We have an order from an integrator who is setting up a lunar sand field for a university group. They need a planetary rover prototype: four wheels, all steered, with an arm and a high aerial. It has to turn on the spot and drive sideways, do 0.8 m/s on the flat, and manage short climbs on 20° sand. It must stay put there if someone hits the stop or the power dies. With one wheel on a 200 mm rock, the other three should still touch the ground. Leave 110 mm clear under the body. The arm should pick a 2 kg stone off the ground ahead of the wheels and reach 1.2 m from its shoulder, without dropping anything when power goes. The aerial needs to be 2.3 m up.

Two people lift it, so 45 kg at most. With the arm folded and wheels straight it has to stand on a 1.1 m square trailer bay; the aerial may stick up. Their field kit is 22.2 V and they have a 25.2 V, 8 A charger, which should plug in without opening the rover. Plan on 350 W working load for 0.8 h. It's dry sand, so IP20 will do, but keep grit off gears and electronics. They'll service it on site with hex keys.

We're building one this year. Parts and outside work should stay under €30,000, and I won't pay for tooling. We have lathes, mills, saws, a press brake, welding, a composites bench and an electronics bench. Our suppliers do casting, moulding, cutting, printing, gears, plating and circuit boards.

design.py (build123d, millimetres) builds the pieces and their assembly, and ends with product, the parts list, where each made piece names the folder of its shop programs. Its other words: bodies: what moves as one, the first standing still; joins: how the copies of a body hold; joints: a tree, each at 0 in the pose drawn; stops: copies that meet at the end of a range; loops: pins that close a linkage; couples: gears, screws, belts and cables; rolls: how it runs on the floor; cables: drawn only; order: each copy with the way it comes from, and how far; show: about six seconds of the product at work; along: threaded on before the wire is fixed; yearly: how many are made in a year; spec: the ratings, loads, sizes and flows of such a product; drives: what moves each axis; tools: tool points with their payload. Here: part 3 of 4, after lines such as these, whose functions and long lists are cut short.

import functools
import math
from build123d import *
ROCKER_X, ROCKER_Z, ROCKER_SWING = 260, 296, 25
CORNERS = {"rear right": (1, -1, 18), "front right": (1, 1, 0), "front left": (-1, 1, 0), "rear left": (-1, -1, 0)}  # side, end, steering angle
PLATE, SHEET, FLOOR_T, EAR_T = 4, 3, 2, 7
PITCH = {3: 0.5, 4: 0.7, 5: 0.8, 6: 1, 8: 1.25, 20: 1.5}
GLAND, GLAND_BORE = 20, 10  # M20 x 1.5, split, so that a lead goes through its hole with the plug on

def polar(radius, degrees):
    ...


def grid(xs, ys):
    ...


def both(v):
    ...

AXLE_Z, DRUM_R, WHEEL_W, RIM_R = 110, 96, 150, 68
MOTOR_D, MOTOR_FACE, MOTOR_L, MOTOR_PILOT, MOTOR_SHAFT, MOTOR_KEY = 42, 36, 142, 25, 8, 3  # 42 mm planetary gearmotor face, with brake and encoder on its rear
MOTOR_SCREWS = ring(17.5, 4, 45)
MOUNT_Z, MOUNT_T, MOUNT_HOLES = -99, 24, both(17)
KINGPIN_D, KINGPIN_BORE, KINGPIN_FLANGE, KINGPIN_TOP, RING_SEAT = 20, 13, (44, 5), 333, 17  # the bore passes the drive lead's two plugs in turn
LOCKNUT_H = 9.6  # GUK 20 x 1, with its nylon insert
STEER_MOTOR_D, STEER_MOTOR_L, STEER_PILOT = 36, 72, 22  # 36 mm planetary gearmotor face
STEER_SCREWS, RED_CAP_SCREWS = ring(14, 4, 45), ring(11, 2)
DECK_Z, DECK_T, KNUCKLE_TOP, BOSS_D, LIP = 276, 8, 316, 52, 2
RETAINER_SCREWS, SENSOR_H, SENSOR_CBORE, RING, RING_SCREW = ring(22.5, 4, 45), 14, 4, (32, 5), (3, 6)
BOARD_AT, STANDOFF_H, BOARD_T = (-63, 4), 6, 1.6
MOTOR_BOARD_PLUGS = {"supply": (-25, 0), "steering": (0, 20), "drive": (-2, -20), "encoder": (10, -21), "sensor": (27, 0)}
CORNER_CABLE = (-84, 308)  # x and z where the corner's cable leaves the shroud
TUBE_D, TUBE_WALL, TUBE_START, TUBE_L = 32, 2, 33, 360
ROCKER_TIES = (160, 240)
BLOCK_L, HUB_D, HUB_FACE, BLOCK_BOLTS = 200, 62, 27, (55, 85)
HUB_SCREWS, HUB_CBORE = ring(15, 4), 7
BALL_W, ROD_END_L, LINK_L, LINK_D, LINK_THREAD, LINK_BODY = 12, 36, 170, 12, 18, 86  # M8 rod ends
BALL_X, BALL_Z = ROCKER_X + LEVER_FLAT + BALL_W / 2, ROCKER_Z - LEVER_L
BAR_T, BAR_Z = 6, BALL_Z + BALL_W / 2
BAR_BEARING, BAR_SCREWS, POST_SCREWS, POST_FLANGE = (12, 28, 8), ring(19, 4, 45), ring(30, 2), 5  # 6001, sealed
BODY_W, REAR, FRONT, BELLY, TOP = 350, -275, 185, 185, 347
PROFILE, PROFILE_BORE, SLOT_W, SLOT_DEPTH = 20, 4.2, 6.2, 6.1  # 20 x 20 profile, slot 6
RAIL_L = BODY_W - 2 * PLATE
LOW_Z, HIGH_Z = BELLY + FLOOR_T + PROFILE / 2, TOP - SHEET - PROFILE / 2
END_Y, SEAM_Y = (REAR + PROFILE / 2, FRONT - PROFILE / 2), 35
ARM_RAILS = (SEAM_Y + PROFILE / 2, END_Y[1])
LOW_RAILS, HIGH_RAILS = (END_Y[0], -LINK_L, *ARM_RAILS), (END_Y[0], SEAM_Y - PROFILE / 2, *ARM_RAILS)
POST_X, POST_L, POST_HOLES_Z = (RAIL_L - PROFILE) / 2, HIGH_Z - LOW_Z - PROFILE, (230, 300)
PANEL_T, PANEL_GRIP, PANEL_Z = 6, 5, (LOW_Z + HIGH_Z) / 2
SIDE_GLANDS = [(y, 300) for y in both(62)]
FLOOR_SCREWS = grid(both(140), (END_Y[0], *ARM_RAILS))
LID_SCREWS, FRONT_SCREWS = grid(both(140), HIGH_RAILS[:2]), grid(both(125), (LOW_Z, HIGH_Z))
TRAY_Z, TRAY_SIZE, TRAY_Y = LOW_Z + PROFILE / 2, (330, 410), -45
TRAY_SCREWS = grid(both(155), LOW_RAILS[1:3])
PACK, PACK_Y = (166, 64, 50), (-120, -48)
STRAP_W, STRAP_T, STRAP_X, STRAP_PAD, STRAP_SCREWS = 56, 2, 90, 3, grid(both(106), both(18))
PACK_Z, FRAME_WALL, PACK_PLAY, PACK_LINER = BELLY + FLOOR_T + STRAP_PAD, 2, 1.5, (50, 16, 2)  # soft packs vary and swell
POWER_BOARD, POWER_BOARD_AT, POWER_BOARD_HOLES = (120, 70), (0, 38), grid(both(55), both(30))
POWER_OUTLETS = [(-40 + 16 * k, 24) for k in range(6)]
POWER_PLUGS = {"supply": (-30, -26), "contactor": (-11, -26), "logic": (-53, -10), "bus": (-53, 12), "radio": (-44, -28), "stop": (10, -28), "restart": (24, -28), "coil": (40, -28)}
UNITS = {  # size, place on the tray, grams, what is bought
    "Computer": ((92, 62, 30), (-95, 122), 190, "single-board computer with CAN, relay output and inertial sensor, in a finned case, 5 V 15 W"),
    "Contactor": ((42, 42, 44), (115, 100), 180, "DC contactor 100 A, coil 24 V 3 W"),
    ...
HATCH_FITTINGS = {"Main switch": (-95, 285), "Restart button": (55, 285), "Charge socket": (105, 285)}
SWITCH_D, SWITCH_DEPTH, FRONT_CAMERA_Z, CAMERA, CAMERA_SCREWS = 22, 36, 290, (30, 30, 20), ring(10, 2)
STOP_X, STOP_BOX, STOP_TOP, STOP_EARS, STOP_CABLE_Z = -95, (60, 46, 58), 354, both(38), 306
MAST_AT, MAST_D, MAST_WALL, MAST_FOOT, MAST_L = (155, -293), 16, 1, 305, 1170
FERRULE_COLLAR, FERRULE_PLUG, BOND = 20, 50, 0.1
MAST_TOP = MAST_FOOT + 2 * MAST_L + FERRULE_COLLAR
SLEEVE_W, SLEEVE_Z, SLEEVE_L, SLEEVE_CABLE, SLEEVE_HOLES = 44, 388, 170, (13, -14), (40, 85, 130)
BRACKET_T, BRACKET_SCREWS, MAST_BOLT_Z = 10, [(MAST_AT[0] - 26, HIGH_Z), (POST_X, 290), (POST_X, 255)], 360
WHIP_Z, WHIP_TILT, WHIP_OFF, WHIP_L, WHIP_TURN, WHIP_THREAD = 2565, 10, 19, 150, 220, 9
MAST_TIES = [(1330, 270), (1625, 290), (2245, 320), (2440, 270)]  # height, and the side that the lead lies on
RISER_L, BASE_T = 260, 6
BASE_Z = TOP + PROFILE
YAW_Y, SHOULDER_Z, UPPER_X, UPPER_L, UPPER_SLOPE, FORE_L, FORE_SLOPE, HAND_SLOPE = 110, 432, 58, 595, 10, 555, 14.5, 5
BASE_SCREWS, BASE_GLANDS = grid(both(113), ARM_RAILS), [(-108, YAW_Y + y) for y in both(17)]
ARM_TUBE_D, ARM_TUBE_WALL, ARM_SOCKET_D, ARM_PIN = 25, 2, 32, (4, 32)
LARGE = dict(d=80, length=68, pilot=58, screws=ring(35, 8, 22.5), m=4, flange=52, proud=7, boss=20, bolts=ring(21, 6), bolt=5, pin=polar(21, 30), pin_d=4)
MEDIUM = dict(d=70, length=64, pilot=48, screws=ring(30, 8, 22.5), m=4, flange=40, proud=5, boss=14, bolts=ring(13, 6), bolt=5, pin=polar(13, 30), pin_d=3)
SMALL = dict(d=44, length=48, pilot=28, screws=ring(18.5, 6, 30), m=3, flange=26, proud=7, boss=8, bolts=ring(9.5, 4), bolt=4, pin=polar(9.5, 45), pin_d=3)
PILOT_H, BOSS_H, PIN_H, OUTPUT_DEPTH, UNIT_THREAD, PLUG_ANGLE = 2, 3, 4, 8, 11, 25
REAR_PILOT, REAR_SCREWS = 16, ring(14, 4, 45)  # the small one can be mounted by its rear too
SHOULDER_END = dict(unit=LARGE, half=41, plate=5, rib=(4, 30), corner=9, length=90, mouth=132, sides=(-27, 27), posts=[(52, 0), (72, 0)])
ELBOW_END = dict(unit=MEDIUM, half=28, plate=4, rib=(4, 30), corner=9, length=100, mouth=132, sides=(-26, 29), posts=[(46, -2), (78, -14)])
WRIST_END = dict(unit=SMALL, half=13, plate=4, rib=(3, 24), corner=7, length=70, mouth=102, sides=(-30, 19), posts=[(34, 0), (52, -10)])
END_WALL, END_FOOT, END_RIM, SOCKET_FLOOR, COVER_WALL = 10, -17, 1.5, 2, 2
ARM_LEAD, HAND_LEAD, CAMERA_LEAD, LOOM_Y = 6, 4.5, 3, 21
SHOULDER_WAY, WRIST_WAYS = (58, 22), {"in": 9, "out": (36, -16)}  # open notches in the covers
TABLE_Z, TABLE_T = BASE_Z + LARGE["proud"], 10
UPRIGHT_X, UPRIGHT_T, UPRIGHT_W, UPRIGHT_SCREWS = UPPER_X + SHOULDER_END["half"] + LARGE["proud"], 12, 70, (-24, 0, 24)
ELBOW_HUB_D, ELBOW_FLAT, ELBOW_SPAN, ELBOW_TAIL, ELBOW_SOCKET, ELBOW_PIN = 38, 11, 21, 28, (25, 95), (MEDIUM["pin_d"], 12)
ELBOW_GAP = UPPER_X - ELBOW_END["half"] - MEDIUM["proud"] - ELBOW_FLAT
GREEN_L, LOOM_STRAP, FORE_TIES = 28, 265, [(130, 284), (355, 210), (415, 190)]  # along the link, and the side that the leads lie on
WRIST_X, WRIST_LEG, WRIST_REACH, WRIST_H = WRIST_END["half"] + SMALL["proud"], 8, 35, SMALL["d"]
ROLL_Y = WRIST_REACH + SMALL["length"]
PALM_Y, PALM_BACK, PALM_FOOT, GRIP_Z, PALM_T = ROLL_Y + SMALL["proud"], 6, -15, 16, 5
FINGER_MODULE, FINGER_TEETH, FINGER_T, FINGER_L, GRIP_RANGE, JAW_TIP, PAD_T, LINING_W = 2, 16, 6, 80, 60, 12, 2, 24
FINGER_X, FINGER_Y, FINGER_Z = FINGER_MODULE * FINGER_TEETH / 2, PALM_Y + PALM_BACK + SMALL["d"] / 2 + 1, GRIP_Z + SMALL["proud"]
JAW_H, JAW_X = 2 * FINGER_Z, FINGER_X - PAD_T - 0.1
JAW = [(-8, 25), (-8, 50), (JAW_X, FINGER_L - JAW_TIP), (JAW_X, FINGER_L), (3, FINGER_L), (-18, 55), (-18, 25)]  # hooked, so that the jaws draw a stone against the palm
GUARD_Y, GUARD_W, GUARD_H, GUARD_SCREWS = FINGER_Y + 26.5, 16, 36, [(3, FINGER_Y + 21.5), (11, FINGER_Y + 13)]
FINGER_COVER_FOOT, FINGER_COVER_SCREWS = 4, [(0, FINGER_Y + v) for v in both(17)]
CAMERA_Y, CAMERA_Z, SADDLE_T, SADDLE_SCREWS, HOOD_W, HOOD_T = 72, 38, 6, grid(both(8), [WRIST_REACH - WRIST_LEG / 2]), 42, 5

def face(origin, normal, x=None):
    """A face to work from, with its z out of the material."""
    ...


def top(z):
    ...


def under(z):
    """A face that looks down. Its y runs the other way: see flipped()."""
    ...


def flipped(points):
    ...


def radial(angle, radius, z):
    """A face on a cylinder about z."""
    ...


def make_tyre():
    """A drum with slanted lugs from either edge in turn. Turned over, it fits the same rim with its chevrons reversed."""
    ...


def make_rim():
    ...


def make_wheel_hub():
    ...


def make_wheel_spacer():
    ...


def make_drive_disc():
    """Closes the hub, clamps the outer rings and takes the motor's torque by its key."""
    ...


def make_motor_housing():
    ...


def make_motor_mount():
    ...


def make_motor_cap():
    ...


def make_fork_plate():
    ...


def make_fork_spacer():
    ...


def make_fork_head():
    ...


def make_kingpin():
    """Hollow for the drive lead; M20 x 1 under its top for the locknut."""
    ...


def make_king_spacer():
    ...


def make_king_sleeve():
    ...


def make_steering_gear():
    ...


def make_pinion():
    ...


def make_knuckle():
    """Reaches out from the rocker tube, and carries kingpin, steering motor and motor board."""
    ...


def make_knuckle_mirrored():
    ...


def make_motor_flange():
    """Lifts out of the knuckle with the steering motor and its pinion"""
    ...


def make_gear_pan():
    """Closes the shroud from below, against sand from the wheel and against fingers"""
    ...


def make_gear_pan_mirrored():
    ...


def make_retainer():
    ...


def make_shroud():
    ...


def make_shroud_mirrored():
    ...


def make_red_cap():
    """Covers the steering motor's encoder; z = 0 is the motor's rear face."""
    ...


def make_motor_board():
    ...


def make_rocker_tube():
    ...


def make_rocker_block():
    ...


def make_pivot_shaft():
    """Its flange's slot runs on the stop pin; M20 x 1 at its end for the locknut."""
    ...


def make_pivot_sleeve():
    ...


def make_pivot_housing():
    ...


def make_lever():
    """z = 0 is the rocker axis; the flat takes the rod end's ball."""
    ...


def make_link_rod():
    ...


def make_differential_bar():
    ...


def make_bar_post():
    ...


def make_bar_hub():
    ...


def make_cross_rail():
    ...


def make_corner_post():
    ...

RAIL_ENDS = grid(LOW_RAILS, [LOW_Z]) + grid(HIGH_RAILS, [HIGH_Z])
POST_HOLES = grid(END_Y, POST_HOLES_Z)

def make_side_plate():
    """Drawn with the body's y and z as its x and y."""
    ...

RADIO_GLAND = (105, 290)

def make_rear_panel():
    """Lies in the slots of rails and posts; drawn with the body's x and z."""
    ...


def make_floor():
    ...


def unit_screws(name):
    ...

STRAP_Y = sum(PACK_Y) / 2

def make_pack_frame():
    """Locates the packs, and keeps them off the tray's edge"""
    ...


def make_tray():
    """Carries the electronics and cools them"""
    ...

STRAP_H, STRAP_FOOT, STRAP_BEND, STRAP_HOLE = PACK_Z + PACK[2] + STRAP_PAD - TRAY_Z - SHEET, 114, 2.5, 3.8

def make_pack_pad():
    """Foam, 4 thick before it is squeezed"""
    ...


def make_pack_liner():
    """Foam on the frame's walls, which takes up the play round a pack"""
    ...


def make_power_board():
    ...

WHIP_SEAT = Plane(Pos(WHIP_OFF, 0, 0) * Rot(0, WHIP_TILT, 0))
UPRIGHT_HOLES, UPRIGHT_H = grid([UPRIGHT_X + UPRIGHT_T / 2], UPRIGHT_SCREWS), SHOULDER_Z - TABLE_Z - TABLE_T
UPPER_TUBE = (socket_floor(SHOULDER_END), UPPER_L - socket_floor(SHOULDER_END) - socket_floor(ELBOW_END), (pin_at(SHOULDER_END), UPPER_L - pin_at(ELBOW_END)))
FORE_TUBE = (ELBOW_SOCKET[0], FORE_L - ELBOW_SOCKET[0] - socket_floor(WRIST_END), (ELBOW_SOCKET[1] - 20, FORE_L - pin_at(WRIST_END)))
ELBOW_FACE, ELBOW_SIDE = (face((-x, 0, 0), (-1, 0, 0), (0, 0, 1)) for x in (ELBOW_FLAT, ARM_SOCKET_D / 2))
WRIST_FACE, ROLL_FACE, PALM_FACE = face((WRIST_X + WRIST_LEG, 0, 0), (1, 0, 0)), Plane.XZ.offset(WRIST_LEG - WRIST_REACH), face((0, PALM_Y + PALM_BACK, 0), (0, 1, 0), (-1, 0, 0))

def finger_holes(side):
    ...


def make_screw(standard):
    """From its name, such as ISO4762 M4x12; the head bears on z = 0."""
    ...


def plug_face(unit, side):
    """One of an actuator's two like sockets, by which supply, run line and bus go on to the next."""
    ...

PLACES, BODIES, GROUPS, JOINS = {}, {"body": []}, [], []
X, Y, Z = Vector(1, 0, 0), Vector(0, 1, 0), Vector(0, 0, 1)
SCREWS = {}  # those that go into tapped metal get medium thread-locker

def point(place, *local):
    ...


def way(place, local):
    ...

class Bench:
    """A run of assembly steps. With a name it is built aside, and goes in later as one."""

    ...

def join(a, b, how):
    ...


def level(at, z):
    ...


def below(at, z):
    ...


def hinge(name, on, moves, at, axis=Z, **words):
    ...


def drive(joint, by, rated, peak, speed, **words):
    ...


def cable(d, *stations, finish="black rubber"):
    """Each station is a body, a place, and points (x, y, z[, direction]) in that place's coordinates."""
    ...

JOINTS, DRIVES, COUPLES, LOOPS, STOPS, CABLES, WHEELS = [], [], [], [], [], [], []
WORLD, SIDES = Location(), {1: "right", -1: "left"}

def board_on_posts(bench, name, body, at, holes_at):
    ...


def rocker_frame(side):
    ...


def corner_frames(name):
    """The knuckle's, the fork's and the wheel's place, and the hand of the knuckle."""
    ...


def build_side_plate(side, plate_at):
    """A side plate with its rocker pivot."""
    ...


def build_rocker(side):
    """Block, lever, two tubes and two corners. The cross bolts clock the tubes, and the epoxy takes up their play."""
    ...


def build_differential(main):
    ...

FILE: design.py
def build_link(main, side):
    link, rocker, bench = f"{SIDES[side]} link", f"{SIDES[side]} rocker", Bench(f"{SIDES[side]} link")
    middle = Pos(side * BALL_X, -LINK_L / 2, BALL_Z) * Rot(-90, 0, 0)
    front, rear = Pos(side * BALL_X, 0, BALL_Z) * face((0, 0, 0), (side, 0, 0), (0, -1, 0)).location, Pos(side * BALL_X, -LINK_L, BALL_Z) * Rot(0, 0, 90)
    bench.put("Link rod", link, middle)
    for eye, carrier, end in ((front, rocker, middle), (rear, "bar", below(middle, 0))):
        bench.put("Jam nut", link, level(end, LINK_L / 2 - ROD_END_L - 4), Z, 30)
        bench.unit(("Rod end", link, eye), ("Rod end ball", carrier, eye), -X, 30)
    main.take(bench, [0, 0, -1], 50)
    main.screws("ISO4762 M8x25", rocker, level(front, BALL_W / 2))
    main.bolts(8, 30, BAR_T + BALL_W, "bar", level(rear, BALL_W / 2 + BAR_T))
    JOINTS.append({"name": link, "type": "ball", "on": rocker, "moves": link, "at": point(front, 0, 0, 0), "axis": [0, 1, 0], "range": {"tilt": [-7, 7], "lean": [-35, 35], "turn": [-5, 5]}})
    LOOPS.append({"between": [link, "bar"], "at": point(rear, 0, 0, 0), "axis": [0, 0, 1], "type": "ball"})


def build_frame(main):
    """Rails and posts between two side plates; every slot nut is slid to its place, where its ball keeps it, before the second plate closes the slots."""
    plates = [Plane.YZ.offset(x).location for x in (-BODY_W / 2, RAIL_L / 2)]
    nuts = [(x, y, LOW_Z, -Z) for x, y in FLOOR_SCREWS + [(x, -LINK_L) for x, _ in POST_SCREWS]] + [(x, y, LOW_Z, Z) for x, y in TRAY_SCREWS] + [(x, y, HIGH_Z, Z) for x, y in LID_SCREWS + BASE_SCREWS]
    nuts += [(x, END_Y[0], HIGH_Z, -Y) for x in (BRACKET_SCREWS[0][0], *(STOP_X + v for v in STOP_EARS))] + [(x, END_Y[1], z, Y) for x, z in FRONT_SCREWS]

    def rail(y, z):
        bench = Bench(f"rail at {y:g}, {z:g}")
        bench.put("Cross rail", "body", Pos(0, y, z) * Rot(0, 90, 0))
        for x, _, _, out in sorted((n for n in nuts if n[1:3] == (y, z)), key=lambda n: n[0]):
            bench.put("Slot nut", "body", face(Vector(x, y, z) + out * PROFILE / 2, tuple(out)).location, X, RAIL_L / 2 + 20 - x)
        return bench

    def post(x, y):
        bench = Bench(f"post at {x:g}, {y:g}")
        bench.put("Corner post", "body", Pos(x, y, PANEL_Z))
        spots = [(z, X * (x / POST_X)) for z in POST_HOLES_Z] + [(z, -Y) for _, z in BRACKET_SCREWS[:0:-1]] * ((x, y) == (POST_X, END_Y[0]))
        for z, out in spots:
            bench.put("Slot nut", "body", face(Vector(x, y, z) + out * PROFILE / 2, tuple(out), (0, 0, 1)).location, X, POST_L)
        return bench

    main.take(build_side_plate(-1, plates[0]), None, 0)
    for ends in (grid(LOW_RAILS, [LOW_Z]), grid(HIGH_RAILS, [HIGH_Z])):
        for y, z in ends:
            main.take(rail(y, z), [1, 0, 0], 60)
        main.screws("ISO7380 M5x16", "body", below(plates[0], 0), flipped(ends))
        if z == LOW_Z:
            main.take(build_tray(), [1, 0, 0], BODY_W + 20)
            main.screws("ISO7380 M5x8", "body", level(WORLD, TRAY_Z + SHEET), TRAY_SCREWS, TOP - TRAY_Z)
    for y in END_Y:
        main.take(post(-POST_X, y), [0, math.copysign(1, y), 0], 40)
        if y < 0:
            main.put("Rear panel", "body", Plane.XZ.offset(-y - PANEL_T / 2).location, X, RAIL_L)
        main.take(post(POST_X, y), [1, 0, 0], 40)
    main.washered("ISO7380 M5x10", "body", below(plates[0], 0), flipped(POST_HOLES))
    main.put("Floor", "body", level(WORLD, BELLY), -Z)
    main.washered("ISO7380 M5x8", "body", below(WORLD, BELLY), flipped(FLOOR_SCREWS))
    main.take(build_side_plate(1, plates[1]), [1, 0, 0], 40)
    main.screws("ISO7380 M5x16", "body", level(plates[1], PLATE), RAIL_ENDS)
    main.washered("ISO7380 M5x10", "body", level(plates[1], PLATE), POST_HOLES)


def build_tray():
    bench, at = Bench("electronics"), level(WORLD, TRAY_Z + SHEET)
    bench.put("Tray", "body", level(WORLD, TRAY_Z))
    board_on_posts(bench, "Power board", "body", at * Pos(*POWER_BOARD_AT), POWER_BOARD_HOLES)
    for name, (_, spot, _, _) in UNITS.items():
        bench.put(name, "body", at * Pos(*spot))
        bench.screws("ISO7380 M3x6", "body", level(at, SHEET), unit_screws(name))
    return bench


def build_fittings(main):
    """Packs, switches, camera and lid."""
    bay = Bench("pack bay")
    frame = bay.put("Pack frame", "body", WORLD)
    for y in PACK_Y:
        for out, size in ((X, PACK[0]), (-X, PACK[0]), (Y, PACK[1]), (-Y, PACK[1])):
            join(bay.put("Pack liner", "body", face(Vector(0, y, PACK_Z + PACK_LINER[1] / 2 + 2) + out * (size / 2 + PACK_PLAY), tuple(-out)).location, Z, 10), frame, "glue")
    main.take(bay, [0, 0, 1], 180)
    join(frame, "Floor-1", "glue")
    for pad in main.many("Pack pad", "body", level(WORLD, BELLY + FLOOR_T), grid([0], PACK_Y), Z, 180):
        join(pad, "Floor-1", "glue")
    main.many("Pack", "body", level(WORLD, PACK_Z), grid([0], PACK_Y), Z, 180)
    strap, at = Bench("pack strap"), Pos(0, STRAP_Y, TRAY_Z + SHEET)
    join(strap.put("Pack strap", "body", at), strap.put("Pack pad", "body", level(at, STRAP_H - STRAP_PAD - 1), -Z), "glue")
    main.take(strap, [0, 0, 1], 160)
    main.screws("ISO7380 M3x6", "body", level(at, STRAP_T), STRAP_SCREWS)
    front, rear = face((0, FRONT + PLATE, 0), (0, 1, 0), (-1, 0, 0)).location, Plane.XZ.offset(PANEL_T / 2 - END_Y[0]).location
    hatch = Bench("front panel")
    hatch.put("Front panel", "body", Plane.XZ.offset(-FRONT - PLATE).location)
    for name, (x, z) in HATCH_FITTINGS.items():
        hatch.put(name, "body", front * Pos(-x, z))
        hatch.put("Panel nut", "body", below(front * Pos(-x, z), -PLATE), Z, 40)
    hatch.put("Front camera", "body", front * Pos(0, FRONT_CAMERA_Z, -PLATE), -Z, 20)
    hatch.screws("ISO7380 M3x10", "body", front * Pos(0, FRONT_CAMERA_Z), CAMERA_SCREWS)
    main.take(hatch, [0, 1, 0], 50)
    main.washered("ISO7380 M5x10", "body", front, FRONT_SCREWS)
    main.put("Gland", "body", rear * Pos(*RADIO_GLAND))
    box, at = Bench("stop box"), Pos(STOP_X, REAR - STOP_BOX[1] / 2, STOP_TOP)
    box.put("Stop box", "body", Pos(STOP_X, 0, 0))
    box.put("Stop button", "body", at)
    box.put("Panel nut", "body", below(at, -SHEET), None, path=[[0, 0, -30], [0, 60, 0]])
    main.take(box, [0, -1, 0], 30)
    main.screws("ISO7380 M5x12", "body", Plane.XZ.offset(EAR_T - REAR).location, [(STOP_X + x, HIGH_Z) for x in STOP_EARS])
    main.put("Foredeck", "body", level(WORLD, TOP - SHEET))
    main.put("Lid", "body", level(WORLD, TOP - SHEET))
    main.washered("ISO7380 M5x10", "body", level(WORLD, TOP - SHEET + PLATE), LID_SCREWS)


def build_mast(main):
    at, bench = Pos(*MAST_AT, 0), Bench("mast")
    main.put("Mast bracket", "body", WORLD, -Y)
    main.washered("ISO7380 M5x16", "body", Plane.XZ.offset(BRACKET_T - REAR).location, BRACKET_SCREWS, wide=True)
    foot = bench.put("Mast foot tube", "body", level(at, MAST_FOOT))
    join(bench.put("Mast sleeve", "body", level(at, SLEEVE_Z), -Z, 280), foot, "glue")
    join(ferrule := bench.put("Ferrule", "body", level(at, MAST_FOOT + MAST_L + FERRULE_COLLAR / 2), Z, 70), foot, "glue")
    join(upper := bench.put("Mast tube", "body", level(at, MAST_TOP - MAST_L), Z, 70), ferrule, "glue")
    clamp_at = level(at, WHIP_Z) * Rot(0, 0, WHIP_TURN)
    join(bench.put("Whip clamp", "body", clamp_at, Z, 130), upper, "glue")
    join(bench.put("Mast cap", "body", level(at, MAST_TOP)), upper, "glue")
    bench.put("Whip", "body", whip_at := clamp_at * WHIP_SEAT.location)
    bench.put("Whip nut", "body", below(whip_at, -10) * Rot(0, 0, 30), Z, 13)
    main.take(bench, [0, 0, 1], 100)
    main.bolts(4, 40, 32, "body", at * face((16, 0, MAST_BOLT_Z), (1, 0, 0)).location)
    for (z, angle), pole in zip(MAST_TIES, (foot, upper, upper, upper)):
        join(main.put("Mast tie", "body", level(at, z) * Rot(0, 0, angle), None, in_place="tied"), pole, "tie")


# The arm's links: y along the link from its root, z to its upper side
UPPER = Pos(UPPER_X, YAW_Y, SHOULDER_Z) * Rot(UPPER_SLOPE, 0, 0) * Rot(0, 0, 180)
FORE = Pos(0, *point(UPPER, 0, UPPER_L, 0)[1:]) * Rot(FORE_SLOPE, 0, 0)
HAND = Pos(*point(FORE, 0, FORE_L, 0)) * Rot(HAND_SLOPE, 0, 0)
SHOULDER_DRIVE = UPPER * face((0, 0, 0), (-1, 0, 0), (0, 1, 0)).location
ELBOW_DRIVE = UPPER * face((0, UPPER_L, 0), (1, 0, 0), (0, -1, 0)).location
WRIST_DRIVE = FORE * face((0, FORE_L, 0), (1, 0, 0), (0, -1, 0)).location
YAW_DRIVE = Pos(0, YAW_Y, BASE_Z) * Rot(0, 0, 180)
ROLL_DRIVE, GRIP_DRIVE = HAND * PALM_FACE.offset(-PALM_BACK - SMALL["proud"]).location, HAND * Pos(-FINGER_X, FINGER_Y, GRIP_Z)
ALONG = Rot(-90, 0, 0)
ACTUATORS = {"Large actuator": LARGE, "Medium actuator": MEDIUM, "Small actuator": SMALL}


def actuator(bench, unit, case_body, output_body, at, output_turn=0, side=-Z):
    name = next(name for name, size in ACTUATORS.items() if size is unit)
    return bench.unit((name, case_body, at), (f"{name} output", output_body, at * Rot(0, 0, output_turn)), side, 90)


def link_end(bench, end, names, case_body, output_body, at, output_turn):
    """A cradle with its actuator and its cover."""
    unit, outer = end["unit"], level(at, end["half"] + end["plate"])
    cradle_copy = bench.put(names[0], case_body, at)
    motor = actuator(bench, unit, case_body, output_body, level(at, end["half"]), output_turn)
    bench.screws(f"ISO10642 M{unit['m']}x12", case_body, outer, unit["screws"])
    bench.put(names[1], case_body, at, -Z, 80)
    bench.screws("TAPPING 2.9x13", case_body, outer, end["posts"])
    return cradle_copy, motor


def pin_tube(bench, body, link, y, socket, tube_copy):
    """The pin clocks the tube and keeps it in; then the epoxy is injected."""
    join(bench.put("Tube pin", body, link * face((-ARM_PIN[1] / 2, y, 0), (1, 0, 0)).location, Z * (-1 if link is FORE or y > UPPER_L / 2 else 1), 40), socket, "press")
    join(tube_copy, socket, "glue")


def build_finger(side):
    """A finger with its jaw, whose tip and hollow are lined with rubber."""
    body, at, bench = f"{SIDES[-side]} finger", HAND * Pos(-side * FINGER_X, FINGER_Y, FINGER_Z), Bench(f"{SIDES[-side]} finger")
    plate_copy = bench.put("Driven finger" if side > 0 else "Following finger", body, at)
    if side < 0:
        join(bench.put("Finger bush", body, level(at, GRIP_Z + PALM_T - FINGER_Z), -Z, 20), plate_copy, "press")
    jaw = bench.put("Jaw", body, level(at, -JAW_H / 2) * Rot(0, 90 - 90 * side, 0), Z * -side)
    bench.screws("TAPPING 2.9x19", body, level(at, FINGER_T), finger_holes(side))
    for name, wide, start, stop in (("Jaw lining", LINING_W, *JAW[:2]), ("Jaw lining", LINING_W, *JAW[2:0:-1]), ("Jaw pad", JAW_TIP, *JAW[3:1:-1])):
        along = (Vector(stop) - Vector(start)).normalized()
        middle, out = Vector(start) + along * wide / 2, Vector(along.Y, -along.X) * math.copysign(1, along.Y)
        join(bench.put(name, body, at * face((side * middle.X, middle.Y, -JAW_H / 2), (side * out.X, out.Y, 0), (side * along.X, along.Y, 0)).location, Z, 10), jaw, "glue")
    hinge("grip" if side > 0 else "right finger", "hand", body, at, range=sorted((0, side * GRIP_RANGE)))
    return bench, plate_copy

def build_hand():
    palm, deck, camera = Bench("palm"), level(HAND, GRIP_Z + PALM_T), HAND * Pos(0, CAMERA_Y, CAMERA_Z)
    palm.put("Wrist bracket", "wrist", HAND)
    roll = actuator(palm, SMALL, "wrist", "hand", ROLL_DRIVE, side=Z)
    palm.screws("ISO10642 M3x14", "wrist", HAND * ROLL_FACE.location, REAR_SCREWS)
    palm.put("Camera saddle", "wrist", HAND)
    palm.screws("ISO7380 M3x10", "wrist", level(HAND, WRIST_H / 2 + SADDLE_T), SADDLE_SCREWS)
    palm.put("Hand camera", "wrist", camera)
    palm.put("Hood", "wrist", level(camera, CAMERA[2]))
    palm.screws("TAPPING 2.9x32", "wrist", level(camera, CAMERA[2] + HOOD_T), CAMERA_SCREWS)
    palm.put("Palm", "hand", HAND, Y)
    palm.screws("ISO10642 M4x12", "hand", HAND * PALM_FACE.location, SMALL["bolts"])
    grip = actuator(palm, SMALL, "hand", "left finger", GRIP_DRIVE)
    palm.screws("ISO10642 M3x12", "hand", level(GRIP_DRIVE, PALM_T), SMALL["screws"])
    guard = palm.put("Palm guard", "hand", HAND, -Z)
    palm.screws("ISO4762 M3x40", "hand", below(HAND, GRIP_Z - GUARD_H), flipped(GUARD_SCREWS))
    join(palm.put("Palm pad", "hand", HAND * face((0, GUARD_Y, GRIP_Z - GUARD_H / 2), (0, 1, 0)).location, Z, 10), guard, "glue")
    (left, driven), (right, following) = build_finger(1), build_finger(-1)
    palm.take(left, way(HAND, Z), 70)
    palm.screws("ISO7380 M4x12", "left finger", level(GRIP_DRIVE, SMALL["proud"] + FINGER_T), SMALL["bolts"])
    palm.take(right, way(HAND, Z), 70)
    palm.put("Shoulder screw", "hand", deck * Pos(FINGER_X, FINGER_Y), Z, 30)
    palm.put("Finger cover", "hand", HAND, Z, 40)
    palm.screws("ISO7380 M3x8", "hand", level(deck, FINGER_COVER_FOOT), FINGER_COVER_SCREWS, 30)
    COUPLES.append({"follows": "right finger", "drive": "grip", "ratio": -1, "between": [following, driven]})
    hinge("wrist roll", "wrist", "hand", ROLL_DRIVE, range=[-180, 180], after={"elbow": 60})
    drive("wrist roll", roll, 7, 11, 60, brake=True)
    drive("grip", grip, 7, 11, 60, brake=True)  # 47 N on each tip's pad
    return palm


def build_arm(main):
    at, upright = Pos(0, YAW_Y, 0), Pos(UPRIGHT_X, YAW_Y, SHOULDER_Z) * Rot(0, 90, 0)
    table = Bench("turntable")
    table.put("Turntable", "turret", level(at, TABLE_Z))
    table.put("Upright", "turret", upright, -X, 20)
    table.screws("ISO10642 M6x20", "turret", below(at, TABLE_Z), UPRIGHT_HOLES)
    base = Bench("arm base")
    base.put("Arm base", "body", level(WORLD, BASE_Z))
    yaw = actuator(base, LARGE, "body", "turret", YAW_DRIVE, 180)
    base.screws("ISO10642 M4x12", "body", level(YAW_DRIVE, BASE_T), LARGE["screws"])
    base.many("Gland", "body", level(WORLD, BASE_Z + BASE_T), BASE_GLANDS)
    base.take(table, [0, 0, 1], 20)
    base.screws("ISO10642 M5x16", "turret", level(at, TABLE_Z + TABLE_T), LARGE["bolts"])
    main.many("Riser", "body", level(WORLD, TOP + PROFILE / 2) * Plane.YZ.location, grid(ARM_RAILS, [0]), Y)
    for cover_at in (Plane.YZ.offset(RISER_L / 2).location, below(Plane.YZ.location, -RISER_L / 2)):
        main.put("Riser cover", "body", cover_at := level(WORLD, TOP + PROFILE / 2) * cover_at)
        main.screws("ISO7380 M5x12", "body", level(cover_at, SHEET), grid(ARM_RAILS, [0]))
    main.take(base, [0, 0, 1], 110)
    main.washered("ISO4762 M5x35", "body", level(WORLD, BASE_Z + BASE_T), BASE_SCREWS)

    fore, (start, _, pins), hub_face = Bench("forearm"), FORE_TUBE, FORE * ALONG * ELBOW_FACE.location
    socket, wrist = link_end(fore, WRIST_END, ("Wrist cradle", "Wrist cover"), "forearm", "wrist", WRIST_DRIVE, 180 + HAND_SLOPE - FORE_SLOPE)
    fore_tube = fore.put("Fore tube", "forearm", level(FORE * ALONG, start), -Z)
    pin_tube(fore, "forearm", FORE, pins[1], socket, fore_tube)
    hub = fore.put("Elbow hub", "forearm", FORE * ALONG, -Z, 90)
    pin_tube(fore, "forearm", FORE, pins[0], hub, fore_tube)
    join(fore.put("Elbow pin", "forearm", hub_face * Pos(*MEDIUM["pin"], -2 * ELBOW_FLAT - PIN_H), -Z, 20), hub, "press")
    fore.take(build_hand(), way(HAND, X), 80)
    fore.screws("ISO10642 M4x16", "wrist", HAND * WRIST_FACE.location, SMALL["bolts"])

    upper, end, (start, _, pins) = Bench("arm"), Bench("elbow"), UPPER_TUBE
    socket, shoulder = link_end(upper, SHOULDER_END, ("Cradle", "Drive cover"), "upper arm", "turret", SHOULDER_DRIVE, 90 - UPPER_SLOPE)
    upper_tube = upper.put("Upper tube", "upper arm", level(UPPER * ALONG, start))
    pin_tube(upper, "upper arm", UPPER, pins[0], socket, upper_tube)
    join(upper.put("Green collar", "upper arm", level(UPPER * ALONG, UPPER_L - ELBOW_END["mouth"] - GREEN_L) * Rot(0, 0, 90), Z, 90), upper_tube, "glue")
    socket, elbow = link_end(end, ELBOW_END, ("Elbow cradle", "Elbow cover"), "upper arm", "forearm", ELBOW_DRIVE, UPPER_SLOPE - FORE_SLOPE)
    upper.take(end, way(UPPER, Y), 60)
    pin_tube(upper, "upper arm", UPPER, pins[1], socket, upper_tube)
    upper.put("Elbow spacer", "forearm", level(hub_face, -2 * ELBOW_FLAT - ELBOW_GAP), Z, 20)
    upper.take(fore, [-1, 0, 0], 80)
    upper.screws("ISO4762 M5x45", "forearm", hub_face, MEDIUM["bolts"])
    main.take(upper, [-1, 0, 0], 30)
    main.screws("ISO4762 M5x20", "turret", level(upright, UPRIGHT_T), LARGE["bolts"])
    join(main.put("Loom strap", "upper arm", level(UPPER * ALONG, LOOM_STRAP) * Rot(0, 0, 135), None, in_place="wound"), upper_tube, "tie")
    for name, (y, angle) in zip(("Forearm tie", "Forearm strap", "Forearm strap"), FORE_TIES):
        join(main.put(name, "forearm", level(FORE * ALONG, y) * Rot(0, 0, angle), None, in_place="tied"), fore_tube, "tie")

    hinge("arm yaw", "body", "turret", level(at, TABLE_Z), range=[-135, 135], after={"elbow": 110, "shoulder": 100})
    hinge("shoulder", "turret", "upper arm", SHOULDER_DRIVE, -Z, range=[0, 165], after={"elbow": 110})
    hinge("elbow", "upper arm", "forearm", ELBOW_DRIVE, -Z, range=[0, 165])
    hinge("wrist bend", "forearm", "wrist", WRIST_DRIVE, range=[FORE_SLOPE - HAND_SLOPE + v for v in both(90)], after={"elbow": 60})
    for joint, motor, ratings in (("arm yaw", yaw, (15, 25, 33)), ("shoulder", shoulder, (60, 100, 14)), ("elbow", elbow, (35, 60, 18)), ("wrist bend", wrist, (7, 11, 42))):
        drive(joint, motor, *ratings, brake=True)  # each actuator's own drive limits its current; the yaw's is set low, to spare the arm


def build_rover():
    main = Bench()
    build_frame(main)
    build_differential(main)
    for side in SIDES:
        main.take(build_rocker(side), [side, 0, 0], 60)
        main.screws("ISO4762 M6x50", f"{SIDES[side]} rocker", level(rocker_frame(side), HUB_FACE - HUB_CBORE), HUB_SCREWS)
        build_link(main, side)
    for name, (side, end, _) in CORNERS.items():
        tube_copy = f"Rocker tube-{list(CORNERS).index(name) + 1}"
        for y in ROCKER_TIES:
            join(main.put("Rocker tie", f"{SIDES[side]} rocker", Pos(side * ROCKER_X, end * y, ROCKER_Z) * ALONG * Rot(0, 0, -90), None, in_place="tied"), tube_copy, "tie")
    build_fittings(main)
    build_arm(main)
    build_mast(main)
    return main


ORDER = build_rover().steps


# Battery rail: two 6S packs, 22.2 V, 16 Ah > their XT60 leads > pack sockets > main fuse 40 A > main switch > power board J7. They are charged in place:
#   charge socket on the hatch > charge fuse 10 A > main fuse. No fixed lead crosses their bay, so they lift straight out to be replaced.
# Motor rail: power board J8 > contactor > J8, 22.2 V, 30 A at most > six outlets J1 to J6, fused 8 A (J4 7 A), with the run line and the CAN bus (J10) in the same plug.
# Logic side: battery rail, fused 5 A > J9 > logic converter 5 V 5 A > computer > both cameras by USB and the radio's data line; J13, fused 1 A, feeds the radio.
# Run line, 22.2 V, 0.8 A: logic side, fused 2 A > both opening contacts of the stop button (J11) > relay K1 > the contactor's coil (J12) and every outlet. The restart
#   button (J14) pulls K1 in, and it holds itself while the computer allows it; the computer reads the line. No motor can feed it. When it drops, the motor rail is cut
#   and springs set all ten brakes.
# Corners: outlet > corner cable (2 x 1, 3 x 0.25 mm2) > motor board. Drive bridge, 6 A > drive lead (2 x 0.75, 6 x 0.14) > drive motor, its brake (from the run line,
#   switched by the board) and its encoder; steering bridge, 2 A > steering lead > steering motor and its encoder; sensor lead > the kingpin's angle sensor.
# Arm: each actuator has its own drive, current limit, brake and absolute encoder, and passes supply, run line and bus on. J3 > yaw > shoulder, and J4 > elbow, by arm
#   leads (2 x 1, 3 x 0.25 mm2); elbow > wrist bend > roll > grip by hand leads (2 x 0.5, 3 x 0.14; 3.4 A). The camera's lead runs beside them. There is no fan.
PLUG_Z = STANDOFF_H + BOARD_T + 9
RED = "#b02018 plastic"


def corner_cables(name):
    at, fork_at, _, hand = corner_frames(name)
    side, end, _ = CORNERS[name]
    rocker, fork, plug_z = f"{SIDES[side]} rocker", f"{name} fork", DECK_Z + DECK_T + PLUG_Z
    handed = lambda *points: [(x, hand * y, z, *(Vector(d.X, hand * d.Y, d.Z) for d in rest)) for x, y, z, *rest in points]
    plug = lambda key: (BOARD_AT[0] + MOTOR_BOARD_PLUGS[key][0], hand * BOARD_AT[1] + MOTOR_BOARD_PLUGS[key][1], plug_z, -Z)
    gland, split = MOUNT_Z - MOUNT_T / 2 - PLATE - 22, (-36, -4, KINGPIN_TOP + 6, Vector(-1, -0.4, -0.9))
    cable(5, (fork, fork_at, [(MOTOR_FACE - MOTOR_L, 0, AXLE_Z, -X), (gland, 0, AXLE_Z, -X), (gland - 16, 0, AXLE_Z + 16, Z), (-138, 0, 152), (-113, 0, 185), (-103, 0, 222), (-84, 0, 244), (-50, 0, 244),
                              (-16, 0, 242, X), (0, 0, 258, Z), (0, 0, KINGPIN_TOP, Z)]), (rocker, at, [(-15, 0, KINGPIN_TOP + 15, -X), split, plug("drive")]))
    cable(2.5, (rocker, at, [split, plug("encoder")]))  # the drive lead's second plug
    cable(4, (rocker, at, [*handed((-15, 42, 320, Vector(-1, -0.6, 0)), (-44, 21, 321)), plug("steering")]))
    cable(3, (rocker, at, [*handed((-BOSS_D / 2, 4, KNUCKLE_TOP + 8, -X), (-37, 4, 313, -Z)), plug("sensor")]))
    x, z = CORNER_CABLE
    on_tube = ROCKER_Z + TUBE_D / 2 + 3.3
    outlet = POWER_OUTLETS[{"rear left": 0, "front left": 1, "front right": 4, "rear right": 5}[name]]
    y, z_gland = SIDE_GLANDS[end > 0]
    cable(6, (rocker, at, handed((x - 3, BOARD_AT[1], plug_z + 3, Y), (x, 32, z, Y), (x, 52, z, Y), (-100, 88, 316))),
          (rocker, WORLD, [*((side * ROCKER_X, end * v, on_tube, Y * -end) for v in ROCKER_TIES[::-1]), (side * 254, end * 108, 328), (side * 236, end * 76, 322)]),
          ("body", WORLD, [(side * (BODY_W / 2 + 24), y, z_gland, X * -side), (side * (BODY_W / 2 - 12), y, z_gland, X * -side), (side * 100, end * 30 + 30, 282 - 4 * end), (*on_power_board(outlet), -Z)]))


def on_power_board(spot):
    return POWER_BOARD_AT[0] + spot[0], POWER_BOARD_AT[1] + spot[1], TRAY_Z + SHEET + PLUG_Z


def on_unit(name, dx=0, dy=0):
    size, (x, y) = UNITS[name][:2]
    return x + dx, y + dy, TRAY_Z + SHEET + size[2]


def jumper(d, a, b, height, finish="black rubber", ends=(Z, -Z), via=()):
    """A lead inside the body that arches from one terminal to another, by way of some places on the tray."""
    first, last = (via[0], via[-1]) if via else (b, a)
    out, back = (Vector(q[0] - p[0], q[1] - p[1]).normalized() for p, q in ((a, first), (last, b)))
    bend = min(35, math.dist(a[:2], b[:2]) / 2)
    arch = [(*(Vector(*a[:2], height) + out * bend), out), *((*p, height) for p in via), (*(Vector(*b[:2], height) - back * bend), back)]
    cable(d, ("body", WORLD, [(*a, ends[0]), *(arch if bend == 35 else arch[:1]), (*b, ends[1])]), finish=finish)


def body_cables():
    power = lambda key, dx=0: on_power_board((POWER_PLUGS[key][0] + dx, POWER_PLUGS[key][1]))
    hatch = lambda name, dx=0: (HATCH_FITTINGS[name][0] + dx, FRONT + PLATE - SWITCH_DEPTH, HATCH_FITTINGS[name][1])
    for k, y in enumerate(PACK_Y):
        for pole, finish in ((1, RED), (-1, "black rubber")):
            jumper(4, (45, y + (2 * k - 1) * 18 - 4 * pole, PACK_Z + PACK[2]), on_unit("Pack sockets", 4 * pole, 12 * k - 14), 262 + 4 * pole, finish, via=[(122 + 4 * pole, -112)] * (not k))
    jumper(4, on_unit("Pack sockets", 6, 13), on_unit("Main fuse", 16), 246, RED)
    jumper(4, on_unit("Pack sockets", -6, 13), power("supply", -4), 252, via=[(70, 0)])
    jumper(4, on_unit("Main fuse", -16, -4), hatch("Main switch", 5), 278, RED, (Z, Y), [(-20, 104)])
    jumper(4, hatch("Main switch", -5), power("supply", 4), 284, RED, (-Y, -Z), [(-80, 80)])
    jumper(3, on_unit("Main fuse", -16, 5), on_unit("Charge fuse", -9), 262, RED)
    jumper(3, on_unit("Charge fuse", 9), hatch("Charge socket", -5), 270, RED, (Z, Y), [(74, 122)])
    jumper(3, on_unit("Pack sockets", -6, 17), hatch("Charge socket", 5), 276, ends=(Z, Y))
    jumper(4, power("contactor", -4), on_unit("Contactor", -12, 8), 290, RED)
    jumper(4, on_unit("Contactor", 10, 8), power("contactor", 4), 284, RED)
    jumper(3, on_unit("Contactor", 10, -12), power("coil"), 272)
    jumper(3, power("restart"), hatch("Restart button"), 268, ends=(Z, Y))
    jumper(4, power("logic"), on_unit("Logic converter", 0, -18), 256)
    jumper(4, on_unit("Logic converter", 0, 18), on_unit("Computer", -30, -18), 262)
    jumper(3, on_unit("Computer", 30, -18), power("bus"), 256)
    jumper(3, power("radio"), on_unit("Radio", 0, 16), 266, via=[(-112, -6), (-130, -60), (-128, -150), (-70, -184)])
    jumper(3, on_unit("Computer", 12, -22), on_unit("Radio", -22, 8), 272, via=[(-136, -30), (-134, -156), (-70, -192)])
    jumper(3, on_unit("Computer", 34, 22), (-CAMERA[0] / 2, FRONT - 10, FRONT_CAMERA_Z), 280, ends=(Z, X))
    box = REAR - STOP_BOX[1] / 2
    cable(4, ("body", WORLD, [(STOP_X, box, STOP_TOP - 26, -Z), (STOP_X, box + 20, STOP_CABLE_Z, Y), (STOP_X, END_Y[0] + 20, STOP_CABLE_Z, Y), (-126, -160, 282), (-126, -50, 278), (-90, -4, 276), (-20, 2, 268), (*power("stop"), -Z)]))


def mast_cable():
    x, y = MAST_AT
    beside = lambda z, angle, slack=0: (x + polar(MAST_D / 2 + 2.8 + slack, angle)[0], y + polar(MAST_D / 2 + 2.8 + slack, angle)[1], z)
    tied = [(*beside(z, angle), Z) for z, angle in MAST_TIES]
    lead, (gland_x, gland_z) = (x + SLEEVE_CABLE[0], y + SLEEVE_CABLE[1]), RADIO_GLAND
    cable(5, ("body", WORLD, [(*on_unit("Radio", 0, 4), Z), (gland_x, -218, gland_z - 18), (gland_x, END_Y[0] + 14, gland_z, -Y), (gland_x, END_Y[0] - 28, gland_z, -Y), (gland_x + 14, y - 26, 316), (lead[0] - 8, y - 26, 352), (lead[0], y - 16.5, SLEEVE_Z - 2, Z),
                              (*lead, SLEEVE_Z + 40, Z), (*lead, SLEEVE_Z + SLEEVE_L, Z), beside(680, 300, 1), beside(850, 240, 5), beside(1080, 225, 11), tied[0], beside(1485, 280, 2), tied[1], beside(1900, 320, 1), beside(2130, 40, 16), tied[2], beside(2340, 295, 2), tied[3], beside(2495, 245, 3)]),
          ("body", Pos(x, y, WHIP_Z) * Rot(0, 0, WHIP_TURN) * WHIP_SEAT.location, [(0, 0, -22, Z)]))


def coil(start, end, radii, heights):
    """Points (u, v, height) of a service coil, anticlockwise between two angles."""
    steps = (end - start) // 45
    between = lambda pair, k: pair[0] + (pair[1] - pair[0]) * k / steps
    return [(*polar(between(radii, k), start + 45 * k), between(heights, k)) for k in range(steps + 1)]


def plugged(body, at, unit, side, sense):
    """A lead's end in an actuator's socket; sense is 1 where it leaves, and -1 where it arrives."""
    return body, at * plug_face(unit, side).location, [(0, 0, -3, Z * sense)]


def beside(y, angle, lead, shift, radius=None):
    """Where a lead lies along a link's tube, shifted sideways from the middle of the pair."""
    (x, z), (dx, dz) = polar(radius or (ARM_TUBE_D + lead + CAMERA_LEAD) / 2 + 0.5, angle), polar(shift, angle + 90)
    return x + dx, y, -z - dz, Y


def up_to_elbow(shift):
    """Out of the body, in a slack loop over the turntable, and along the upper arm."""
    x, y = BASE_GLANDS[1]
    return [("body", Pos(shift, 0, 0), [(-88, 126, 300), (x, y, BASE_Z - 26, Z), (x, y, BASE_Z + BASE_T + 24, Z), (-100, 152, 424)]),
            ("turret", Pos(0, 0, -shift), [(-66, 188, 414), (-10, 192, 401), (19, 146, 396), (20, 70, 392)]),
            ("upper arm", UPPER * Pos(0, 0, shift), [(36, 112, -27), (2, 180, -22)]),
            ("upper arm", UPPER, [*(beside(LOOM_STRAP + v, 135, ARM_LEAD, shift) for v in both(25)), beside(UPPER_L - 204, 165, ARM_LEAD, shift),
                                  *(beside(UPPER_L - v, 90, ARM_LEAD, shift, LOOM_Y) for v in (ELBOW_END["mouth"] + GREEN_L, ELBOW_END["length"] - END_WALL))])]


def round_elbow(radius, shift):
    """Half a turn round the spacer, which goes slack as the elbow opens, and on along the forearm."""
    wrap = coil(90, 270, (radius, radius), (ELBOW_END["half"] + ELBOW_END["plate"] + 3.2,) * 2)
    ties = [beside(*FORE_TIES[0], HAND_LEAD, shift), beside(240, 246, HAND_LEAD, shift), *(beside(y + v, angle, HAND_LEAD, shift) for y, angle in FORE_TIES[1:] for v in both(22))]
    return [("upper arm", ELBOW_DRIVE, wrap[:2]), ("forearm", ELBOW_DRIVE, wrap[2:]), ("forearm", FORE, [(16 + shift, 62, 18), *ties])]


def arm_cables():
    shoulder, elbow, wrist = (level(at, end["half"]) for at, end in ((SHOULDER_DRIVE, SHOULDER_END), (ELBOW_DRIVE, ELBOW_END), (WRIST_DRIVE, WRIST_END)))
    floor, (x, y) = lambda end: end["half"] - end["unit"]["length"], BASE_GLANDS[0]
    cable(ARM_LEAD, ("body", WORLD, [(*on_power_board(POWER_OUTLETS[2]), Z), (-20, 80, 260), (-48, 122, 280), (-57, 137, 311, Z)]), plugged("body", YAW_DRIVE, LARGE, -1, -1))
    cable(ARM_LEAD, plugged("body", YAW_DRIVE, LARGE, 1, 1), ("body", WORLD, [(-76, 86, 331), (x, y, BASE_Z - 8, Z), (x, y, BASE_Z + BASE_T + 24, Z), (-92, 116, 426)]),
          ("turret", WORLD, [(-58, 162, 424), (-18, 174, 414), (2, 136, 409), (-2, 86, 405)]), ("upper arm", SHOULDER_DRIVE, [(*SHOULDER_WAY, floor(SHOULDER_END) + v, Z) for v in (-4, 12)]), plugged("upper arm", shoulder, LARGE, 1, -1))
    cable(ARM_LEAD, ("body", WORLD, [(*on_power_board(POWER_OUTLETS[3]), Z), (-14, 104, 262)]), *up_to_elbow(-CAMERA_LEAD / 2), plugged("upper arm", elbow, MEDIUM, 1, -1))
    cable(HAND_LEAD, plugged("upper arm", elbow, MEDIUM, -1, 1), ("upper arm", ELBOW_DRIVE, [(50, -18, -2), (64, -6, 10), (63, 7, 29), (48, 14, 37)]), *round_elbow(22.5, -CAMERA_LEAD / 2),
          ("forearm", WRIST_DRIVE, [(98, 3, -20), (WRIST_END["length"], WRIST_WAYS["in"], END_FOOT - 4, -X), (44, 13, -16)]), plugged("forearm", wrist, SMALL, 1, -1))
    cable(HAND_LEAD, plugged("forearm", wrist, SMALL, -1, 1), ("forearm", WRIST_DRIVE, [(*WRIST_WAYS["out"], floor(WRIST_END) + v, -Z) for v in (6, -4)] + [(16, -10, -58)]),
          ("wrist", HAND, [(-58, 24, 14), (-46, 52, 18)]), plugged("wrist", ROLL_DRIVE, SMALL, 1, -1))
    loop = [(x, y, z) for x, z, y in coil(270, 990, (31, 21.5), ((ROLL_Y + PALM_Y) / 2,) * 2)]  # two loose turns round the roll axis
    cable(HAND_LEAD, plugged("wrist", ROLL_DRIVE, SMALL, -1, 1), ("wrist", HAND, [(-33, 69, -18), (-22, 84, -27), *loop[:8]]), ("hand", HAND, [*loop[8:-1], (2, PALM_Y + 1, -24), (26, PALM_Y + 4, -38, X), (42, PALM_Y + 7, -23, Z), (26, PALM_Y + 11, -8, -X)]),
          plugged("hand", GRIP_DRIVE, SMALL, -1, -1))
    cable(CAMERA_LEAD, ("body", WORLD, [(*on_unit("Computer", 30, 0), Z), (-70, 124, 272)]), *up_to_elbow(ARM_LEAD / 2 + 0.1), ("upper arm", ELBOW_DRIVE, [(73, 15, 4), (67, 13, 22), (56, 18, 35.2), (30, 25, 35.2)]),
          *round_elbow(26.5, HAND_LEAD / 2 + 0.1), ("forearm", WRIST_DRIVE, [(98, -6, -22), (76, -2, -38), (40, 6, -43), (8, 4, -48)]), ("wrist", HAND, [(-46, 30, 22), (-34, 64, 44), (-CAMERA[0] / 2, CAMERA_Y, CAMERA_Z + CAMERA[2] / 2, X)]))


for _name in CORNERS:
    corner_cables(_name)
body_cables()
mast_cable()
arm_cables()

# ======== The pieces
AL, AL7, AL5, EXTRUDED, NYLON = "aluminium 6061-T6", "aluminium 7075-T6", "aluminium 5052-H32", "aluminium 6063-T6", "PA12"
BLACK, BARE, PRINTED, WHITE, GREEN = "#1d1d1f anodised aluminium", "aluminium", "#232325 plastic", "#f4f4f0 plastic", "#2fa584 plastic"
MADE = {
    (NYLON, "#2e2e30 plastic"): ["Tyre"],
    (NYLON, PRINTED): ["Rim", "Shroud", "Shroud mirrored", "Gear pan", "Gear pan mirrored", "Mast bracket", "Mast cap", "Whip clamp", "Drive cover", "Elbow cover", "Wrist cover", "Camera saddle", "Palm guard",
                       "Finger cover", "Jaw", "Pack frame"],
    (NYLON, "#b8283c plastic"): ["Red cap"],
    (NYLON, WHITE): ["Stop box", "Mast sleeve"],
    (NYLON, GREEN): ["Green collar", "Hood"],
    (AL, BLACK): ["Wheel hub", "Motor mount", "Motor cap", "Fork spacer", "Fork head", "Knuckle", "Knuckle mirrored", "Rocker tube", "Link rod", "Differential bar", "Bar hub", "Side plate", "Floor", "Foredeck",
                  "Mast tube", "Mast foot tube", "Ferrule", "Arm base", "Riser cover", "Turntable", "Cradle", "Elbow cradle", "Wrist cradle", "Elbow spacer", "Palm"],
    (AL, "#3a3a3c anodised aluminium"): ["Fork plate"],
    (AL, "#e6e7ea anodised aluminium"): ["Rocker block", "Pivot housing"],
    (AL, BARE): ["Wheel spacer", "Motor housing", "King spacer", "King sleeve", "Pivot sleeve", "Retainer", "Motor flange", "Tray", "Upper tube", "Fore tube"],
    (AL7, BLACK): ["Drive disc", "Lever", "Upright", "Elbow hub", "Driven finger", "Following finger"],
    (AL7, BARE): ["Bar post", "Pivot shaft"],
    (AL7, "#2fa584 anodised aluminium"): ["Wrist bracket"],
    (AL5, BARE): ["Pack strap"],
    (EXTRUDED, BLACK): ["Cross rail", "Corner post"],
    (EXTRUDED, BARE): ["Riser"],
    (AL7, "#55564f hard anodised aluminium"): ["Steering gear"],
    ("steel C45", "blackened steel"): ["Pinion"],
    ("stainless steel 303", "stainless steel"): ["Kingpin"],
    ("ABS", "#303032 plastic"): ["Rear panel", "Front panel"],
    ("ABS", "#181a20 plastic"): ["Lid"],
    ("foam", "dark grey foam"): ["Pack pad", "Pack liner"],
    ("rubber", "black rubber"): ["Jaw pad", "Jaw lining", "Palm pad"],
    ("FR4", "green"): ["Motor board", "Power board"],
}


def threads(on, points, d, depth, pitch=None, male=False):
    return [{"male": male, "d": d, "pitch": pitch or PITCH[d], "from": point(on.location, *p, 0), "to": point(on.location, *p, -depth)} for p in points]


def bought(name, finish, material, grams=None, *thread_lists, **words):
    return {"bought": name, "finish": finish, "material": material, **({"grams": grams} if grams else {}), **({"threads": sum(thread_lists, [])} if thread_lists else {}), **words}


CENTRE, CASE = [(0, 0)], "black plastic"
DRIVE_MOTOR = "planetary gear motor 42 mm, brushed, 24 V 50 W, 71:1, 87 rpm, with encoder and spring-applied brake 0.1 N m, 24 V 3.5 W"
STEER_MOTOR = "planetary gear motor 36 mm, brushed, 24 V 15 W, 139:1, 60 rpm, with encoder"
ROD_END = "rod end M8, female, maintenance-free"
ACTUATOR_DATA = {  # what is bought, and the grams of case and output
    "Large actuator": ("size 20, 160:1, brushless 24 V 100 W, 60 N m, cross-roller output bearing for 90 N m", 1050, 200),
    "Medium actuator": ("size 17, 120:1, brushless 24 V 80 W, 35 N m, cross-roller output bearing for 60 N m", 740, 110),
    "Small actuator": ("size 11, 100:1, brushless 24 V 25 W, 7 N m, output bearing for 6 N m", 220, 50),
}
BEARINGS = {"Wheel bearing": ("sealed ball bearing 6810-2RS, 50 x 65 x 7", 52), "Kingpin bearing": ("sealed ball bearing 6904-2RS, 20 x 37 x 9", 36), "Pivot bearing": ("sealed ball bearing 6004-2RS, 20 x 42 x 12", 69),
            "Bar bearing": ("sealed ball bearing 6001-2RS, 12 x 28 x 8", 22)}
PIECES = {name: {"folder": name.lower().replace(" ", "_"), "material": material, "finish": finish} for (material, finish), names in MADE.items() for name in names}
PIECES |= {name: {"bought": standard, "finish": "stainless steel" if standard.startswith("TAPPING") else "blackened steel"} for name, standard in SCREWS.items()}
PIECES |= {f"Lock nut M{m}": {"bought": f"ISO10511 M{m}"} for m in (4, 5, 8)}
PIECES |= {f"{name} {part} ring": bought(text, "steel", "bearing steel 100Cr6", round(grams * share)) for name, (text, grams) in BEARINGS.items() for part, share in (("outer", 0.6), ("inner", 0.4))}
PIECES |= {name: bought(text, CASE if "converter" not in name and name != "Computer" else BARE, AL, grams) for name, (_, _, grams, text) in UNITS.items()}
for _name, (_text, _case, _output) in ACTUATOR_DATA.items():
    _unit, _text = ACTUATORS[_name], f"strain wave joint actuator {_text}, with spring-applied brake, absolute encoder and CAN drive"
    PIECES[_name] = bought(_text, BLACK, AL, _case, threads(top(0), _unit["screws"], _unit["m"], UNIT_THREAD), threads(under(-_unit["length"]), REAR_SCREWS * (_unit is SMALL), 3, 8))
    PIECES[f"{_name} output"] = bought(_text, "steel", "steel C45", _output, threads(top(_unit["proud"]), _unit["bolts"], _unit["bolt"], UNIT_THREAD))
PIECES |= {
    "Drive motor": bought(DRIVE_MOTOR, "steel", "steel C45", 680, threads(top(0), MOTOR_SCREWS, 4, 8)),
    "Drive motor shaft": bought(DRIVE_MOTOR, "steel", "steel C45"),
    "Steering motor": bought(STEER_MOTOR, CASE, "steel C45", 290, threads(top(0), STEER_SCREWS, 3, 8), threads(under(-STEER_MOTOR_L), RED_CAP_SCREWS, 3, 6)),
    "Steering motor shaft": bought(STEER_MOTOR, "steel", "steel C45"),
    "Angle sensor": bought("off-axis magnetic angle sensor, absolute, 14 bit, 3.3 V", CASE, "PA6-GF30", 18),
    "Angle ring": bought("encoder ring magnet 32 x 17 x 5, on a hub for a set screw", "steel", "steel C45", 22, threads(radial(0, RING[0] / 2, RING[1] / 2), CENTRE, RING_SCREW[0], (RING[0] - RING_SEAT) / 2)),
    "Set screw": {"bought": "ISO4026 M3x6"},
    "Washer M4": {"bought": "ISO7089 M4"},
    "Whip nut": bought("panel nut M9 x 0.75", "brass", "brass C360", None, threads(top(2.5), CENTRE, WHIP_THREAD, 2.5, 0.75)),
    "Rod end": bought(ROD_END, "zinc steel", "steel C45", None, threads(Plane.YZ.offset(ROD_END_L), CENTRE, 8, 15)),
    "Rod end ball": bought(ROD_END, "chrome", "bearing steel 100Cr6"),
    "Circlip": bought("circlip DIN 471 50 x 2", "blackened steel", "spring steel", flexible=True),
    "Locknut": bought("self-locking shaft nut GUK 20 x 1, with nylon insert", "zinc steel", "steel C45", None, threads(top(LOCKNUT_H), CENTRE, 20, LOCKNUT_H, 1)),
    "Steering stop pin": bought("hardened dowel pin ISO 8734, 4 m6 x 12", "steel", "bearing steel 100Cr6"),
    "Rocker stop pin": bought("hardened dowel pin ISO 8734, 6 m6 x 24", "steel", "bearing steel 100Cr6"),
    "Tube pin": bought("hardened dowel pin ISO 8734, 4 m6 x 32", "steel", "bearing steel 100Cr6"),
    "Elbow pin": bought("hardened dowel pin ISO 8734, 3 m6 x 12", "steel", "bearing steel 100Cr6"),
    "Jam nut": {"bought": "ISO4035 M8"},
    "Washer M5": {"bought": "ISO7089 M5"},
    "Washer M8": bought("thick washer 8.4 x 16 x 3, hardened", "blackened steel", "steel C45"),
    "Wide washer M5": bought("wide washer ISO 7093, 5.3 x 15 x 1.2", "blackened steel", "mild steel S235"),
    "Shoulder screw": bought("shoulder screw ISO 7379, 8 x 10, M6", "blackened steel", "alloy steel 42CrMo4", None, threads(top(0), CENTRE, 6, 11, male=True)),
    "Finger bush": bought("flanged bush 8 x 12 x 10, flange 16 x 2, oil-filled", "bronze", "sintered bronze"),
    "Slot nut": bought("slot nut M5 for slot 6, with spring ball", "zinc steel", "mild steel S235", None, threads(top(-0.6), CENTRE, 5, 4.7)),
    "Standoff": bought("hexagon standoff M3 x 6, male and female", "brass", "brass C360", None, threads(top(STANDOFF_H), CENTRE, 3, 5), threads(top(0), CENTRE, 3, 4, male=True)),
    "Gland": bought("split cable gland M20 x 1.5 for leads with plugs, with an insert for one or two cables of 3 to 7", CASE, "PA6", None, threads(top(0), CENTRE, GLAND, 8, male=True)),
    "Pack": bought("lithium-polymer battery 6S 22.2 V 8 Ah, with protection and balancing board, thermistor and XT60 lead", "#27406e plastic", "ABS", 1150),
    "Stop button": bought("emergency stop button 22 mm, mushroom head, latching, two opening contacts 24 V 6 A", "#e0453c plastic", "PA6", 45, threads(top(0), CENTRE, SWITCH_D, 12, 1, male=True)),
    "Main switch": bought("battery main switch 22 mm, 48 V 100 A", CASE, "PA6", 70, threads(top(0), CENTRE, SWITCH_D, 14, 1, male=True)),
    "Restart button": bought("push button 22 mm, shrouded, one closing contact 24 V 3 A", CASE, "PA6", 20, threads(top(0), CENTRE, SWITCH_D, 14, 1, male=True)),
    "Charge socket": bought("panel socket 22 mm, two poles, keyed, 48 V 15 A, with dust cap, for a 25.2 V 8 A charger", CASE, "PA6", 20, threads(top(0), CENTRE, SWITCH_D, 14, 1, male=True)),
    "Panel nut": bought("panel nut M22 x 1", CASE, "PA6", None, threads(top(4), CENTRE, SWITCH_D, 4, 1)),
    "Front camera": bought("USB camera 5 V 1 W", CASE, "ABS", 30, threads(top(0), CAMERA_SCREWS, 3, 8)),
    "Hand camera": bought("USB camera 5 V 1 W, with through holes", CASE, "ABS", 30),
    "Whip": bought("whip antenna 2.4 GHz, 50 ohms, with bulkhead thread", "#55554e plastic", "ABS", 18, threads(top(-4), CENTRE, WHIP_THREAD, 10, 0.75, male=True)),
    "Rocker tie": bought("cable tie 4.8 x 200", CASE, "PA6", flexible=True),
    "Forearm tie": bought("cable tie 3.6 x 140", CASE, "PA6", flexible=True),
    "Mast tie": bought("cable tie 4.8 x 120", "#9a9a92 plastic", "PA6", flexible=True),
    "Forearm strap": bought("hook-and-loop cable wrap, 50 wide, cut short", "black fabric", "fabric", flexible=True),
    "Loom strap": bought("hook-and-loop cable wrap, 50 wide", "black fabric", "fabric", flexible=True),
}


def copies(name, piece=None):
    piece = piece or make_screw(SCREWS[name])
    return [at * piece for at in PLACES[name]]


if __name__ == "__main__":
    assembly = Compound(children=[
        *copies("Pivot housing", make_pivot_housing()),  # Pivot housing
        *copies("Pivot shaft", make_pivot_shaft()),  # Pivot shaft
        *copies("Pivot sleeve", make_pivot_sleeve()),  # Pivot sleeve
        *copies("Side plate", make_side_plate()),  # Side plate
        *copies("Cross rail", make_cross_rail()),  # Cross rail
        *copies("Tray", make_tray()),  # Tray
        *copies("Power board", make_power_board()),  # Power board
        *copies("Motor board", make_motor_board()),  # Motor board
        *copies("Corner post", make_corner_post()),  # Corner post
        *copies("Rear panel", make_rear_panel()),  # Rear panel
        *copies("Floor", make_floor()),  # Floor
        *copies("Bar post", make_bar_post()),  # Bar post
        *copies("Bar hub", make_bar_hub()),  # Bar hub
        *copies("Differential bar", make_differential_bar()),  # Differential bar
        *copies("Rocker block", make_rocker_block()),  # Rocker block
        *copies("Lever", make_lever()),  # Lever
        *copies("Rocker tube", make_rocker_tube()),  # Rocker tube
        *copies("Fork head", make_fork_head()),  # Fork head
        *copies("Kingpin", make_kingpin()),  # Kingpin
        *copies("Gear pan", make_gear_pan()),  # Gear pan
        *copies("Steering gear", make_steering_gear()),  # Steering gear
        *copies("Motor flange", make_motor_flange()),  # Motor flange
        *copies("Pinion", make_pinion()),  # Pinion
        *copies("Knuckle", make_knuckle()),  # Knuckle
        *copies("King spacer", make_king_spacer()),  # King spacer
        *copies("King sleeve", make_king_sleeve()),  # King sleeve
        *copies("Retainer", make_retainer()),  # Retainer
        *copies("Shroud", make_shroud()),  # Shroud
        *copies("Red cap", make_red_cap()),  # Red cap
        *copies("Fork plate", make_fork_plate()),  # Fork plate
        *copies("Fork spacer", make_fork_spacer()),  # Fork spacer
        *copies("Wheel hub", make_wheel_hub()),  # Wheel hub

        *copies("Wheel spacer", make_wheel_spacer()),  # Wheel spacer
        *copies("Motor housing", make_motor_housing()),  # Motor housing
        *copies("Drive disc", make_drive_disc()),  # Drive disc
        *copies("Motor mount", make_motor_mount()),  # Motor mount
        *copies("Motor cap", make_motor_cap()),  # Motor cap
        *copies("Rim", make_rim()),  # Rim
        *copies("Tyre", make_tyre()),  # Tyre
        *copies("Gear pan mirrored", make_gear_pan_mirrored()),  # Gear pan mirrored
        *copies("Knuckle mirrored", make_knuckle_mirrored()),  # Knuckle mirrored
        *copies("Shroud mirrored", make_shroud_mirrored()),  # Shroud mirrored
        *copies("Link rod", make_link_rod()),  # Link rod
        *copies("Pack frame", make_pack_frame()),  # Pack frame
        *copies("Pack pad", make_pack_pad()),  # Pack pad
        *copies("Pack liner", make_pack_liner()),  # Pack liner
